Conveyor and farm machines jam. When they do, the chain drive on the slow shaft breaks a chain, a tooth or a gearbox. Their builders need a friction torque limiter that sits on the shaft and carries the driven sprocket. It must slip above a set torque in either direction, then drive again by itself once the load falls.

The unit keys to the end of a 1-1/4 in (31.75 mm) shaft with a 1/4 in key to ANSI B17.1. The sprocket is a flat plate, bored 73.10 to 73.15 mm and smooth on both sides out to 130 mm. Most users run No. 50 chain, with a plate 8.7 mm thick; others fit plates from 5.8 to 15.9 mm. Pitch diameters start at 160 mm. To keep the chain line, the plate's inboard face lies 22.2 mm from the unit's inboard end.

The unit works in dry dust behind the machine's chain guard. One person must be able to set it with ordinary spanners, and renew its wearing parts without taking it off the shaft.

The maker produces chain-drive parts. Special tools are acceptable only if one set serves every plate thickness. One fitter assembles the unit at a bench, by hand.

| Item | Target or limit |
|---|---|
| Yearly volume | 6,000 |
| Slip torque, adjustable | 60 to 200 N m |
| Torque lost after 1 mm of total wear | 10% at most |
| Slipping at 200 N m and 300 rpm | 5 s |
| Outside diameter, to clear the chain | 140 mm at most |
| Length, any plate and setting | 90 mm at most |
| Mass without sprocket | 3.5 kg at most |
| Effort on any spanner when setting | 10 N m at most |
| Chain line | 22.2 ± 0.3 mm |

The designer's answer:

**What the jam asks for**

1. *Two friction faces.* I clamp the sprocket plate between two facings, one against a flange on the hub and one against a sliding pressure plate. I design for a dry friction of 0.3. Both faces must drive: one alone, at the final clamping force, gives 0.3 × 7.7 kN × 50.5 mm = 117 N m, well short of 200.

2. *Facing size.* I hold the mean pressure on the lining to 1 MPa. The sprocket bore fixes the inside at about 74 mm. A 110 mm facing would then take 5.2 kN at a mean radius of 46.5 mm and slip at 146 N m, which is too little. At 124 mm the area is 7,820 mm², so 7.7 kN gives 0.98 MPa and 2 × 0.3 × 7.7 kN × 50.5 mm = 233 N m. Flange and pressure plate are 127 mm across.

**Holding the torque as the facings wear**

3. *One disc spring, no coils.* With the thickest sprocket, the other pieces and 3 mm of setting stroke leave about 18 mm of the 90 mm length for a spring. A linear spring must be pressed at least 10 mm if 1 mm of wear is to cost only 10%. Eight coil springs of 4 mm wire on a 24 mm mean diameter, sharing 6.6 kN at 200 N m, would need 2.2 active turns and be 17 mm high when solid. Backed off to 60 N m they would stand 7 mm higher, at 24 mm, and they do not fit. A disc 116 mm outside, 70 mm inside and 2.5 mm thick with a 4.3 mm cone stands 6.8 mm high. Its cone is 1.7 times its thickness, so its force is nearly level over the last part of the stroke, though only there. The standard disc formula gives 8.3 kN; I count on 7.7 kN from so thin a disc, to be proved by load test.

**Setting it with a small spanner**

4. *Three bolts through a round nut.* A single large nut pressing the spring would need about 0.15 × 7.7 kN × 63.5 mm = 73 N m. Instead the nut is run down by hand, and three 5/16-24 bolts through it do the pressing, at 0.15 × 2.57 kN × 7.9 mm = 3.05 N m each.

5. *A built-in stop.* The bolts are 14.3 mm long under the head and the nut is 11.1 mm thick. With the heads seated, the tips stand out 3.2 mm. From finger tight, that presses the spring to 74% of its cone, so it never goes flat. For less torque, the nut is backed off first.

6. *A pilot plate between bolts and spring.* It turns three point loads into a ring load. Its 69 mm spigot centres the spring. The harder cupped bolt tips grip it, and because it cannot turn on the hub, they hold the setting.

**Driving the loose plates**

7. *Two flats on the barrel.* Splines would also drive the plates, but need a special cutter and a finer punched hole. Two flats 57.15 mm apart on the 63.5 mm barrel are plain milling, and still leave 71% of the thread's circumference for the nut. Both plates have the same hole, with 0.3 mm of play.

8. *Flats and thread apart.* The flats start 28 mm from the back face, since with the thinnest sprocket and worn facings the pressure plate comes down to 29 mm. The thread stops at 47 mm, so with No. 50 the plate drives wholly on solid flats.

**Carrying the sprocket while it slips**

9. *A floating bushing.* It fills the space between barrel and sprocket bore, with 0.1 to 0.2 mm of play on each. Its length is one facing, the sprocket and 1 mm: 13.7 mm for No. 50. It therefore centres both facings, and allows 3 mm of total wear before the pressure plate touches it. Another sprocket thickness needs only another bushing length.

**Keeping the hub light**

10. *A ribbed back.* The chain line puts the friction face 18.4 mm from the back. A solid flange that thick would add about half a kilogram and take the unit to roughly 3.7 kg. I use a 6 mm web with six ribs. The web alone, at the 36 mm boss radius, would see about 82 MPa; the ribs lower that.

**Making 6,000 a year**

- **Hub:** grey iron, sand cast. Steel bar would mean over 8 kg of stock for a hub of about 2 kg. Casting asks for draft, filleted pockets and 2 mm of stock on turned faces. Friction face, barrel and bore are turned in one chucking so that they run true.
- **Facings:** bakelite with aramid and glass fibre, hot pressed as plain rings and faced on both sides.
- **Bushing:** pressed and sintered steel with a dry film; oil would reach the facings. The powder fill sets the length, so one tool set makes every size.
- **Pressure plate and pilot plate:** C45, blanked and pierced. The first is ground on its friction side; the second has its spigot turned and is toughened.
- **Spring:** spring steel, blanked, coned, hardened and preset.
- **Nut:** free-cutting steel, turned from heavy tube.
- **Bolts:** 23MnB4, cold headed, thread rolled and hardened.
- **Bought:** one 5/16-18 × 1/2 in cup-point set screw, which bears on the key. It sits between two ribs, where the tap has a straight way in.

**Assembly, stacked from the outboard end**

1. Degrease the friction faces. Start the set screw and stand the hub on its back.
2. Drop on bushing, facing, sprocket and second facing.
3. Add the pressure plate, ground side down, then the spring, outer rim down, then the pilot plate, spigot down.
4. Start the bolts in the nut, tips inside it, and run the nut down by hand.
5. Tighten the bolts half a turn each in rotation until the heads seat.

If the unit ships without a sprocket, the pressure plate rests on the bushing, 5.7 mm above the facings.

**Check against the brief**

- **Slip torque 60 to 200 N m:** met by calculation with the one spring, though not together with the wear limit below. The top is 233 N m; 60 N m needs 2 kN, at about 0.3 mm of spring travel. Spring force and friction are to be tested. The flat faces slip alike in both directions, and the spring keeps them clamped, so the unit drives again once the load falls.
- **10% loss after 1 mm of wear:** missed over the range asked for. It holds only with the spring fully pressed, at 233 N m, where the loss is about 4%. At 200 N m the spring is pressed only about 1.6 mm, and 1 mm of wear costs about half the torque; at 60 N m it releases the spring altogether. The one spring must become a set of disc springs graded by torque, each worked on its level part and with bolts whose heads seat before it goes flat; the sizes have to be worked out. Torque then comes in steps, by changing the spring, and the buyer must say whether that will do; until then, units set below the top must be run in, reset and checked often. The model does not yet have the graded springs and their bolts: it still has the one spring.
- **5 s of slip:** to be tested. 200 N m at 300 rpm is 6.3 kW, or 31 kJ. If the 0.48 kg pressure plate takes half, it warms by about 70 K.
- **Diameter:** met, 127 mm.
- **Length:** met. The hub is 76.2 mm long; with the thickest sprocket at the lowest setting the bolt heads reach 79 mm.
- **Mass:** met, about 3.2 kg.
- **Spanner effort:** met, about 3 N m a bolt, or 4.6 N m if one bolt briefly carries half the force.
- **Chain line:** met until the inner facing has worn by 0.4 mm. The sprocket moves inboard with that wear, so a friction face placed for exactly 22.2 mm would miss the limit after about 0.3 mm. I set the face 0.2 mm further outboard: new facings give 18.43 + 3.97 = 22.4 mm, and 0.4 mm of wear brings that to 22.0 mm. Either way 0.1 mm is left for the tolerances of face and facing. The instructions call for new facings once the inner one is down to 3.57 mm. That gives up much of the 3 mm of wear the bushing allows. If both facings wear alike, it comes at 0.8 mm in total, short of the 1 mm in the brief; the buyer must say whether the chain line has to hold that far.
- **Service on the shaft:** met. With the nut off, every wearing part slides over the barrel.
- **Shaft and key:** the bore is 31.75 to 31.80 mm and the keyway 6.35 mm wide. The fit of the key isn't secured yet: the keyway's width and depth have only general tolerances, ±0.2 mm on the width, and must get theirs from ANSI B17.1.
- **Dry dust:** not shown. Dust can reach facings and bushing, so torque and wear must be tested in it before release.
- **Volume and tools:** met in principle; only the bushing changes with the sprocket. Not costed.

**Weak spots**

- At low torque the setting is coarse: 10° of nut changes it by about 8 N m.
- With the thickest sprocket, only 4.8 mm of the 6.35 mm pressure plate bears on flats below the thread.
- The outer 4.1 mm of the No. 50 bushing runs over the flats, not a full cylinder.
- Nothing seals the facings, so oil will cut the torque sharply. This stays open: a shield against chain oil, or a safe way to oil the chain, has to be worked out.

design.py (build123d, millimetres) builds the pieces and their assembly, and ends with product, the parts list, where each made piece names the folder of its shop programs. Its other words: bodies: what moves as one, the first standing still; joints: a tree, each at 0 in the pose drawn; after: joints that move first; holds_by: the pair that keeps a setting, or hand, or load; stops: copies that meet at the end of a range; followers: pushed along until they touch; springs: their two ends; order: each copy with the way it comes from, and how far; show: about six seconds of the product at work; comes_out: pulls right out; part_of: the larger machine; yearly: how many are made in a year; spec: the ratings, loads, sizes and flows of such a product; tolerances: datums, sizes and fits that matter, by piece.

FILE: design.py
"""Friction torque limiter, 5 in, one disc spring, 47 to 210 N m, as sold: without the user's sprocket, shaft and key.

Until the sprocket goes between the facings, the pressure plate stands on the end of the bushing, 5.7 above them.
The sprocket lifts the plate 3 off the bushing; the spring then clamps the facings.
They could wear by that much before the plate met the bushing, but the chain line calls for new ones once the inner has worn by 0.4.
"""
from math import hypot, radians, sin, sqrt, tan

from build123d import *

INCH = 25.4

# Hub
OUTER_D = 5 * INCH
LENGTH = 3 * INCH
FACE_Z = 18.43  # back face to friction face; holds the sprocket within 0.2 of its chain line until the inner facing has worn by 0.4
RIM_CHAMFER = 0.6
BARREL_D, BARREL_PITCH = 2.5 * INCH, INCH / 16  # 2-1/2-16 UN
BARREL_CHAMFER = 1.5
ROOT_R = 0.4
THREAD_Z = 47  # the thread runs out here: the bushing runs on plain barrel, and the pressure plate drives on solid flats
FLATS = 2.25 * INCH  # across the barrel's two flats
FLATS_Z = 28  # the flats end just under the pressure plate on the shortest bushing
BORE_D, BORE_CHAMFER = 1.25 * INCH, 0.8  # finished bore for a 1-1/4 in shaft
KEY_W, KEY_PLAY = INCH / 4, 0.005 * INCH  # keyway 1/4 x 1/8 in with its room over the key, ANSI B17.1
KEY_TOP = sqrt(BORE_D**2 - KEY_W**2) / 2 + KEY_W / 2 + KEY_PLAY
HUB_TURN = -62  # where the keyway points

# Cast back of the hub
BACK_D, BOSS_D = 77, 72
WEB_T, RIB_END_T = 6, 9  # the rim between the ribs, and at a rib
RIBS, RIB_W = 6, 21
POCKET_DRAFT, POCKET_R, FLOOR_R, RIB_R = 5, 7, 5, 4
STOCK = 2  # on each face that is turned

# Set screw, 5/16-18 UNC x 1/2 cup point, which bears on the user's key
SET_D, SET_PITCH, SET_L, SET_SOCKET = 5 / 16 * INCH, INCH / 18, INCH / 2, 5 / 32 * INCH
SET_Z, SPOT_D, SPOT_X = INCH / 4, 9, 33

# Facings and their bushing
FACING_D, FACING_T = 124, 5 / 32 * INCH
FACING_BORE = 73.6
WIDEST = 5 / 8 * INCH  # the widest sprocket that goes between the facings
BUSH_D, BUSH_BORE = 73, 63.6  # runs in a sprocket bored 2.878 to 2.880 in
SPROCKET_W = 0.343 * INCH  # ANSI B29.1 No. 50; No. 41, 40, 60 and 80 (0.227, 0.284, 0.459, 0.575 in) each have their own bushing
BUSH_LAP = 1  # into the outer facing
BUSH_L = FACING_T + SPROCKET_W + BUSH_LAP  # it carries the sprocket over its whole width, and centres both facings
BUSH_CHAMFER, BUSH_LAND = 0.3, 0.2  # the land spares the punch a feather edge

# Pressure plate and pilot plate, both driven by the barrel's flats
PLATE_T = INCH / 4
PLATE_PLAY, HOLE_CORNER_R = 0.3, 1  # the hole's blunt corners clear the edges of the flats
PILOT_D, PILOT_T = 90, 4.5
SPIGOT_D, SPIGOT_H, SPIGOT_LEAD = 69, 2, 1  # centres the spring, whose hole closes by 0.7 at full load

# Disc spring, drawn free, as it is after presetting. It gives 1.5 kN at 0.25 of travel and a level 7.7 kN from 2.6 to 3.2:
# 47 to 232 N m at the facings' least friction of 0.3, which leaves a tenth over the rating for breakaway
SPRING_D, SPRING_T, SPRING_EDGE_R = 116, 2.5, 0.5
SPRING_BORE, SPRING_CONE = 70, 4.3
SPRING_WALL = SPRING_T * hypot(1, 2 * SPRING_CONE / (SPRING_D - SPRING_BORE))  # along the axis
PRELOAD = 0.2  # 1.2 kN, before the torque is set; half of it is drawn into each seat

# Adjusting nut and bolts. At every setting the heads are seated on the nut; for less torque the nut is backed off first
NUT_D, NUT_T, NUT_CHAMFER, NUT_MOUTH = 3.625 * INCH, 7 / 16 * INCH, 0.8, 1
BOLTS, BOLT_CIRCLE = 3, 80
BOLT_D, BOLT_PITCH, BOLT_L = 5 / 16 * INCH, INCH / 24, 9 / 16 * INCH  # 5/16-24 UNF x 9/16
RELIEF_D, RELIEF_DEPTH = 8.2, 1.5  # clears the end of the bolt's thread, and leaves the head its seat
HEAD_AF, HEAD_H, HEAD_TURN = 7 / 16 * INCH, 5.2, 17
NECK_D, NECK_R = BOLT_D - 0.65 * BOLT_PITCH, 0.3  # the blank that the thread is rolled on
TIP_D, CUP_D, CUP_DEPTH = 5, 4.2, 1.2  # cup point
HEAD_GAP = 0.5  # left to go until the heads seat

# Heights in the stack
PLATE_Z = FACE_Z + BUSH_L
SPRING_Z = PLATE_Z + PLATE_T
SEAT_Z = SPRING_Z + SPRING_CONE + SPRING_WALL - PRELOAD
TIP_Z = SEAT_Z + PILOT_T
NUT_Z = TIP_Z + BOLT_L - HEAD_GAP - NUT_T
BOLT_PLACES = [p.position for p in PolarLocations(BOLT_CIRCLE / 2, BOLTS, -90)]


def corner(x, y):
    """The corner of the open sketch that lies at x, y."""
    return vertices().sort_by_distance((x, y, 0))[0]


def ribbed_flange(radius):
    """The flange as cast, out to that radius and with stock on both faces: a cone with pockets between its ribs."""
    floor, half = FACE_Z - WEB_T, radians(180 / RIBS)
    slope = (FACE_Z - RIB_END_T) / ((OUTER_D - BACK_D) / 2)
    apex = -slope * BACK_D / 2
    with BuildPart() as pocket:
        with BuildSketch(Plane.XY.offset(floor)):
            with Locations((RIB_W / 2 / sin(half), 0)):
                Polygon((0, 0), (radius, -radius * tan(half)), (radius, radius * tan(half)), align=None)
            Circle(BOSS_D / 2, mode=Mode.SUBTRACT)
            fillet(vertices().group_by(Axis.X)[0], POCKET_R)
        extrude(amount=-FACE_Z)
        draft(faces().sort_by(Axis.X)[:-1] - faces().filter_by(Axis.Z), Plane.XY.offset(floor), POCKET_DRAFT)
        fillet(edges().group_by(Axis.Z)[-1].sort_by(Axis.X)[:-1], FLOOR_R)
    with BuildPart() as flange:
        with BuildSketch(Plane.XZ):
            Polygon((0, apex), (radius, apex + slope * radius), (radius, FACE_Z + STOCK), (0, FACE_Z + STOCK), align=None)
        revolve(axis=Axis.Z)
        with PolarLocations(0, RIBS):
            add(pocket.part, mode=Mode.SUBTRACT)
        cone = faces().filter_by(GeomType.CONE).sort_by(SortBy.AREA)[-1]
        fillet([edge for edge in edges(Select.NEW) if edge in cone.edges()], RIB_R)
        split(bisect_by=Plane.XY.offset(-STOCK))
    return flange.part


def make_hub():
    bore, barrel, rim = BORE_D / 2, BARREL_D / 2, OUTER_D / 2
    with BuildPart() as hub:
        add(ribbed_flange(rim + STOCK))
        with BuildSketch():
            Circle(barrel + STOCK)
        extrude(amount=LENGTH)
        with BuildSketch(Plane.XZ):  # what the lathe leaves
            Polygon((bore, 0), (rim, 0), (rim, FACE_Z), (barrel, FACE_Z), (barrel, LENGTH), (bore, LENGTH), align=None)
            chamfer(corner(rim, FACE_Z), RIM_CHAMFER)
            fillet(corner(barrel, FACE_Z), ROOT_R)
            chamfer(corner(barrel, LENGTH), BARREL_CHAMFER)
            chamfer([corner(bore, 0), corner(bore, LENGTH)], BORE_CHAMFER)
        revolve(axis=Axis.Z, mode=Mode.INTERSECT)
        with BuildSketch(Plane.XY.offset(FLATS_Z)):  # flats
            Circle(rim)
            Rectangle(OUTER_D, FLATS, mode=Mode.SUBTRACT)
        extrude(amount=LENGTH, mode=Mode.SUBTRACT)
        with BuildSketch():  # keyway
            Rectangle(KEY_TOP, KEY_W, align=(Align.MIN, Align.CENTER))
        extrude(amount=LENGTH, mode=Mode.SUBTRACT)
        with BuildSketch(Plane.YZ.offset(SPOT_X)):  # spot face
            with Locations((0, SET_Z)):
                Circle(SPOT_D / 2)
        extrude(amount=rim, mode=Mode.SUBTRACT)
        with BuildSketch(Plane.YZ):  # tapped for the set screw
            with Locations((0, SET_Z)):
                Circle(SET_D / 2)
        extrude(amount=SPOT_X, mode=Mode.SUBTRACT)
    return hub.part


def barrel_hole():
    """The punched hole that slides on the barrel and is driven by its flats."""
    with BuildSketch() as hole:
        Circle((BARREL_D + PLATE_PLAY) / 2)
        Rectangle(OUTER_D, FLATS + PLATE_PLAY, mode=Mode.INTERSECT)
        fillet(vertices().filter_by(lambda v: abs(v.Y) > FLATS / 2), HOLE_CORNER_R)
    return hole.sketch


def make_facing():
    with BuildPart() as facing:
        with BuildSketch():
            Circle(FACING_D / 2)
            Circle(FACING_BORE / 2, mode=Mode.SUBTRACT)
        extrude(amount=FACING_T)
    return facing.part


def make_bushing(stock=0):
    """With stock on bore and outside, it is the ring before sizing."""
    wall, middle = (BUSH_D - BUSH_BORE) / 2, (BUSH_D + BUSH_BORE) / 4
    with BuildPart() as bushing:
        with BuildSketch(Plane.XZ):
            with Locations((middle, BUSH_L / 2)):
                Rectangle(wall - 2 * BUSH_LAND, BUSH_L)
                chamfer(vertices(), BUSH_CHAMFER)
                Rectangle(wall + 2 * stock, BUSH_L - 2 * BUSH_CHAMFER)
        revolve(axis=Axis.Z)
    return bushing.part


def make_pressure_plate():
    with BuildPart() as plate:
        with BuildSketch():
            Circle(OUTER_D / 2)
            add(barrel_hole(), mode=Mode.SUBTRACT)
        extrude(amount=PLATE_T)
    return plate.part


def make_disc_spring():
    outer, inner = SPRING_D / 2, SPRING_BORE / 2
    with BuildPart() as spring:
        with BuildSketch(Plane.XZ):
            Polygon((outer, 0), (outer, SPRING_WALL), (inner, SPRING_CONE + SPRING_WALL), (inner, SPRING_CONE), align=None)
            fillet(corner(outer, SPRING_WALL), SPRING_EDGE_R)
        revolve(axis=Axis.Z)
    return spring.part


def make_pilot_plate():
    """The face that bears on the spring lies at z = 0."""
    with BuildPart() as pilot:
        with BuildSketch():
            Circle(PILOT_D / 2)
        extrude(amount=PILOT_T)
        with BuildSketch():
            Circle(SPIGOT_D / 2)
        extrude(amount=-SPIGOT_H)
        chamfer(edges().group_by(Axis.Z)[0], SPIGOT_LEAD)
        extrude(barrel_hole(), PILOT_D, both=True, mode=Mode.SUBTRACT)
    return pilot.part


def make_adjusting_nut():
    with BuildPart() as nut:
        with BuildSketch():
            Circle(NUT_D / 2)
            Circle(BARREL_D / 2, mode=Mode.SUBTRACT)
        extrude(amount=NUT_T)
        chamfer(edges().filter_by(GeomType.CIRCLE).group_by(SortBy.RADIUS)[-1], NUT_CHAMFER)
        chamfer(edges().filter_by(GeomType.CIRCLE).group_by(SortBy.RADIUS)[0], NUT_MOUTH)
        with Locations([place + (0, 0, NUT_T) for place in BOLT_PLACES]):
            CounterBoreHole(BOLT_D / 2, RELIEF_D / 2, RELIEF_DEPTH)
    return nut.part


def bolt_blank():
    """Half section of the headed bolt, from the cup to the crown; z = 0 under the head."""
    flat, corners, neck = HEAD_AF / 2, HEAD_AF / sqrt(3), NECK_D / 2
    bevel = (corners - flat) * tan(radians(30))
    shank = [(0, CUP_DEPTH - BOLT_L), (CUP_D / 2, -BOLT_L), (TIP_D / 2, -BOLT_L), (neck, neck - TIP_D / 2 - BOLT_L), (neck, -NECK_R), (neck + NECK_R, 0)]
    return shank + [(corners, 0), (corners, HEAD_H - bevel), (flat, HEAD_H), (0, HEAD_H)]


def make_adjusting_bolt():
    with BuildPart() as bolt:
        with BuildSketch(Plane.XZ):
            Polygon(*bolt_blank(), align=None)
            Polygon((TIP_D / 2, -BOLT_L), (BOLT_D / 2, (BOLT_D - TIP_D) / 2 - BOLT_L), (BOLT_D / 2, -BOLT_PITCH), (TIP_D / 2, -BOLT_PITCH), align=None)  # thread
        revolve(axis=Axis.Z)
        with BuildSketch():
            RegularPolygon(HEAD_AF / 2, 6, major_radius=False)
        extrude(amount=BOLT_L, both=True, mode=Mode.INTERSECT)
    return bolt.part


def make_set_screw():
    """Its point stands on z = 0."""
    with BuildPart() as screw:
        with BuildSketch(Plane.XZ):
            Polygon((0, CUP_DEPTH), (CUP_D / 2, 0), (SET_D / 2, (SET_D - CUP_D) / 2), (SET_D / 2, SET_L), (0, SET_L), align=None)
        revolve(axis=Axis.Z)
        with BuildSketch(Plane.XY.offset(SET_L)):
            RegularPolygon(SET_SOCKET / 2, 6, major_radius=False)
        extrude(amount=-SET_SOCKET, mode=Mode.SUBTRACT)
    return screw.part


if __name__ == "__main__":
    keyed = Rot(0, 0, HUB_TURN)
    facing, bolt = make_facing(), make_adjusting_bolt()
    assembly = Compound(children=[
        keyed * make_hub(),  # Hub-1
        keyed * Location((KEY_TOP, 0, SET_Z), (0, 90, 0)) * make_set_screw(),  # Set screw-1
        Pos(0, 0, FACE_Z) * make_bushing(),  # Bushing-1
        *[Pos(0, 0, FACE_Z + k * FACING_T) * facing for k in range(2)],  # Friction facing
        keyed * Pos(0, 0, PLATE_Z) * make_pressure_plate(),  # Pressure plate-1
        Pos(0, 0, SPRING_Z - PRELOAD / 2) * make_disc_spring(),  # Disc spring-1
        keyed * Pos(0, 0, SEAT_Z) * make_pilot_plate(),  # Pilot plate-1
        Pos(0, 0, NUT_Z) * make_adjusting_nut(),  # Adjusting nut-1
        *[Location(place + (0, 0, TIP_Z + BOLT_L), (0, 0, HEAD_TURN)) * bolt for place in BOLT_PLACES],  # Adjusting bolt
    ])

UP, DOWN = [0, 0, 1], [0, 0, -1]
KEYWAY = Vector(1, 0, 0).rotate(Axis.Z, HUB_TURN)
STACK = ["Bushing-1", "Friction facing-1", "Friction facing-2", "Pressure plate-1", "Disc spring-1", "Pilot plate-1"]
BOLT_COPIES = [f"Adjusting bolt-{k + 1}" for k in range(BOLTS)]
BOLT_JOINTS = [f"bolt {k + 1}" for k in range(BOLTS)]
SEATED = 360 * HEAD_GAP / BOLT_PITCH  # bolt heads on the nut
WITHDRAWN = -360 * (NUT_Z - TIP_Z) / BOLT_PITCH  # bolt tips inside the nut
BOLT_OUT = -360 * BOLT_L / BOLT_PITCH
FINGER_TIGHT = -360 * (NUT_Z - TIP_Z - PRELOAD) / BARREL_PITCH  # the nut meets the sprung pilot plate, and fingers turn it no further
NUT_OFF = 360 * (LENGTH - NUT_Z) / BARREL_PITCH
SET_IN = 360 * KEY_PLAY / SET_PITCH  # the set screw stops on the user's key
SET_OUT = -360 * (SPOT_X - KEY_TOP) / SET_PITCH
STROKE, SPRING_FORCE = BOLT_L - NUT_T, 7700  # of the spring, at full torque
FACING_FLOAT = BUSH_L - 2 * FACING_T  # along the bushing, until a sprocket is fitted
PLATE_LIFT = WIDEST - FACING_FLOAT  # by the widest sprocket

product = {
    "name": "Friction torque limiter, 5 in, 1-1/4 in bore",
    "yearly": 6000,
    "part_of": "chain drive of a conveyor",
    "pieces": {
        "Hub": {"folder": "hub", "material": "cast iron", "finish": "steel",  # bright machined iron, painted grey only on the cast back
                "threads": [{"male": True, "d": BARREL_D, "pitch": BARREL_PITCH, "from": [0, 0, THREAD_Z], "to": [0, 0, LENGTH]},
                            {"male": False, "d": SET_D, "pitch": SET_PITCH, "from": [KEY_TOP, 0, SET_Z], "to": [SPOT_X, 0, SET_Z]}]},
        "Set screw": {"bought": "socket set screw 5/16-18 UNC x 1/2, cup point", "material": "alloy steel", "finish": "blackened steel", "grams": 4,
                      "threads": [{"male": True, "d": SET_D, "pitch": SET_PITCH, "from": [0, 0, 0], "to": [0, 0, SET_L]}]},
        "Bushing": {"folder": "bushing", "material": "sintered steel", "finish": "dark grey steel"},
        "Friction facing": {"folder": "friction_facing", "material": "bakelite", "finish": "#4f4b43 plastic"},
        "Pressure plate": {"folder": "pressure_plate", "material": "steel C45", "finish": "blackened steel"},
        "Disc spring": {"folder": "disc_spring", "material": "spring steel", "finish": "#6f6e69 steel"},  # 50CrV4
        "Pilot plate": {"folder": "pilot_plate", "material": "steel C45", "finish": "blackened steel"},
        "Adjusting nut": {"folder": "adjusting_nut", "material": "free-cutting steel 11SMnPb30", "finish": "blackened steel",
                          "threads": [{"male": False, "d": BARREL_D, "pitch": BARREL_PITCH, "from": [0, 0, 0], "to": [0, 0, NUT_T]},
                                      *[{"male": False, "d": BOLT_D, "pitch": BOLT_PITCH, "from": p, "to": p + (0, 0, NUT_T)} for p in BOLT_PLACES]]},
        "Adjusting bolt": {"folder": "adjusting_bolt", "material": "bolt steel 23MnB4", "finish": "#b08f50 zinc",  # passivated yellow
                           "threads": [{"male": True, "d": BOLT_D, "pitch": BOLT_PITCH, "from": [0, 0, -BOLT_L], "to": [0, 0, -BOLT_PITCH]}]},
    },
    "bodies": {"facings": ["Friction facing-1", "Bushing-1"], "outer facing": ["Friction facing-2"], "hub": ["Hub-1"], "set screw": ["Set screw-1"],
               "plate": ["Pressure plate-1"], "pilot": ["Pilot plate-1"], "nut": ["Adjusting nut-1"],
               **{name: [copy] for name, copy in zip(BOLT_JOINTS, BOLT_COPIES)}},
    "joints": [
        {"name": "slip", "type": "hinge", "on": "facings", "moves": "hub", "at": [0, 0, FACE_Z], "axis": UP, "holds_by": ["Friction facing-1", "Hub-1"]},
        {"name": "outer facing", "type": "slide", "on": "facings", "moves": "outer facing", "at": [0, 0, FACE_Z + FACING_T], "axis": UP, "range": [0, FACING_FLOAT]},
        {"name": "set screw", "type": "screw", "on": "hub", "moves": "set screw", "at": KEYWAY * KEY_TOP + (0, 0, SET_Z), "axis": -KEYWAY, "pitch": SET_PITCH,
         "range": [SET_OUT, SET_IN], "comes_out": True},
        # The plate rises with the sprocket, and slides off the barrel for service once nut, pilot plate and spring are off
        {"name": "plate", "type": "slide", "on": "hub", "moves": "plate", "at": [0, 0, PLATE_Z], "axis": UP, "range": [0, PLATE_LIFT], "after": {"nut": NUT_OFF}},
        # The pilot plate is guided by the hub's flats; its travel is counted from the pressure plate, as the spring's stroke
        {"name": "pilot", "type": "slide", "on": "plate", "moves": "pilot", "at": [0, 0, SEAT_Z], "axis": UP, "range": [PRELOAD - STROKE, PRELOAD]},
        {"name": "nut", "type": "screw", "on": "hub", "moves": "nut", "at": [0, 0, NUT_Z], "axis": UP, "pitch": BARREL_PITCH,
         "range": [FINGER_TIGHT, NUT_OFF], "comes_out": True, "after": dict.fromkeys(BOLT_JOINTS, WITHDRAWN), "holds_by": ["Adjusting bolt-1", "Pilot plate-1"]},
        *[{"name": name, "type": "screw", "on": "nut", "moves": name, "at": place + (0, 0, NUT_Z), "axis": DOWN, "pitch": BOLT_PITCH,
           "range": [BOLT_OUT, SEATED], "comes_out": True, "after": {**{other: WITHDRAWN for other in BOLT_JOINTS if other != name}, "nut": FINGER_TIGHT}}
          for name, place in zip(BOLT_JOINTS, BOLT_PLACES)],
    ],
    "stops": [{"joint": "outer facing", "at": 0, "between": ["Friction facing-2", "Friction facing-1"]},
              {"joint": "outer facing", "at": FACING_FLOAT, "between": ["Friction facing-2", "Pressure plate-1"]},
              *[{"joint": name, "at": SEATED, "between": [copy, "Adjusting nut-1"]} for name, copy in zip(BOLT_JOINTS, BOLT_COPIES)]],
    "followers": [{"joint": "pilot", "between": ["Pilot plate-1", *BOLT_COPIES], "toward": 1},
                  {"joint": "plate", "between": ["Pressure plate-1", "Bushing-1"], "toward": -1},
                  {"joint": "outer facing", "between": ["Friction facing-2", "Friction facing-1"], "toward": -1}],
    "springs": [{"copy": "Disc spring-1", "from": ["plate", [0, 0, SPRING_Z]], "to": ["pilot", [0, 0, SEAT_Z]]}],
    "order": [
        {"put": ["Hub-1"]},
        {"put": ["Set screw-1"], "from": KEYWAY, "travel": 50},
        *[{"put": [copy], "from": UP, "travel": 65 + 15 * k} for k, copy in enumerate(STACK)],
        {"group": "nut", "steps": [{"put": ["Adjusting nut-1"]}, {"put": BOLT_COPIES, "from": UP, "travel": 25}]},
        {"put": ["@nut"], "from": UP, "travel": 65 + 15 * len(STACK)},
    ],
    "show": [
        {"move": dict.fromkeys(BOLT_JOINTS, WITHDRAWN), "seconds": 1},
        {"move": {"nut": FINGER_TIGHT}, "seconds": 1},
        {"move": dict.fromkeys(BOLT_JOINTS, SEATED), "seconds": 1.5},
        {"move": {"slip": 360}, "seconds": 2.5, "steady": True},
    ],
    "spec": {
        "size": [OUTER_D, OUTER_D, LENGTH], "grams": 2950, "rpm": 500,
        "mates": [["Hub-1", "keyed hub 1 1/4 in"]],
        "work": [{"drive": "bolt 1", "by": "hand", "out": "pilot", "travel": STROKE, "newtons": SPRING_FORCE / BOLTS}],  # 3 N m on a spanner
        "loads": [{"joint": "slip", "newton_metres": 210},
                  {"on": "Pressure plate-1", "newtons": SPRING_FORCE, "way": DOWN, "at": [0, 0, SPRING_Z]},
                  {"on": "Adjusting nut-1", "newtons": SPRING_FORCE, "way": UP, "at": [0, 0, NUT_Z]}],
    },
    "tolerances": {
        "Hub": {"general": "ISO 2768-mK", "datums": [[-BARREL_D / 2, 0, 0], [-BORE_D / 2, 0, LENGTH / 2]],
                "features": [{"at": [-BORE_D / 2, 0, LENGTH / 2], "size": [0, 0.05], "position": 0.05, "ra": 1.6},
                             {"at": [BARREL_D / 2, 0, FLATS_Z], "size": "h8", "position": 0.05, "ra": 1.6},
                             {"at": [SPRING_D / 2, 0, FACE_Z], "place": 0.05, "ra": 1.6},
                             *[{"at": [0, y, LENGTH / 2], "place": 0.05} for y in (-FLATS / 2, FLATS / 2)]]},
        "Bushing": {"datums": [[(BUSH_D + BUSH_BORE) / 4, 0, 0], [BUSH_BORE / 2, 0, BUSH_L / 2]],
                    "features": [{"at": [BUSH_BORE / 2, 0, BUSH_L / 2], "size": "H8"},
                                 {"at": [BUSH_D / 2, 0, BUSH_L / 2], "size": "h8", "position": 0.05},
                                 {"at": [(BUSH_D + BUSH_BORE) / 4, 0, BUSH_L], "place": 0.15}]},
        "Friction facing": {"datums": [[SPRING_D / 2, 0, 0]], "features": [{"at": [SPRING_D / 2, 0, FACING_T], "place": 0.05}]},
        "Adjusting bolt": {"datums": [[HEAD_AF / 2 - 0.5, 0, 0]], "features": [{"at": [(TIP_D + CUP_D) / 4, 0, -BOLT_L], "place": 0.15}]},  # equal lengths load the spring evenly
    },
}
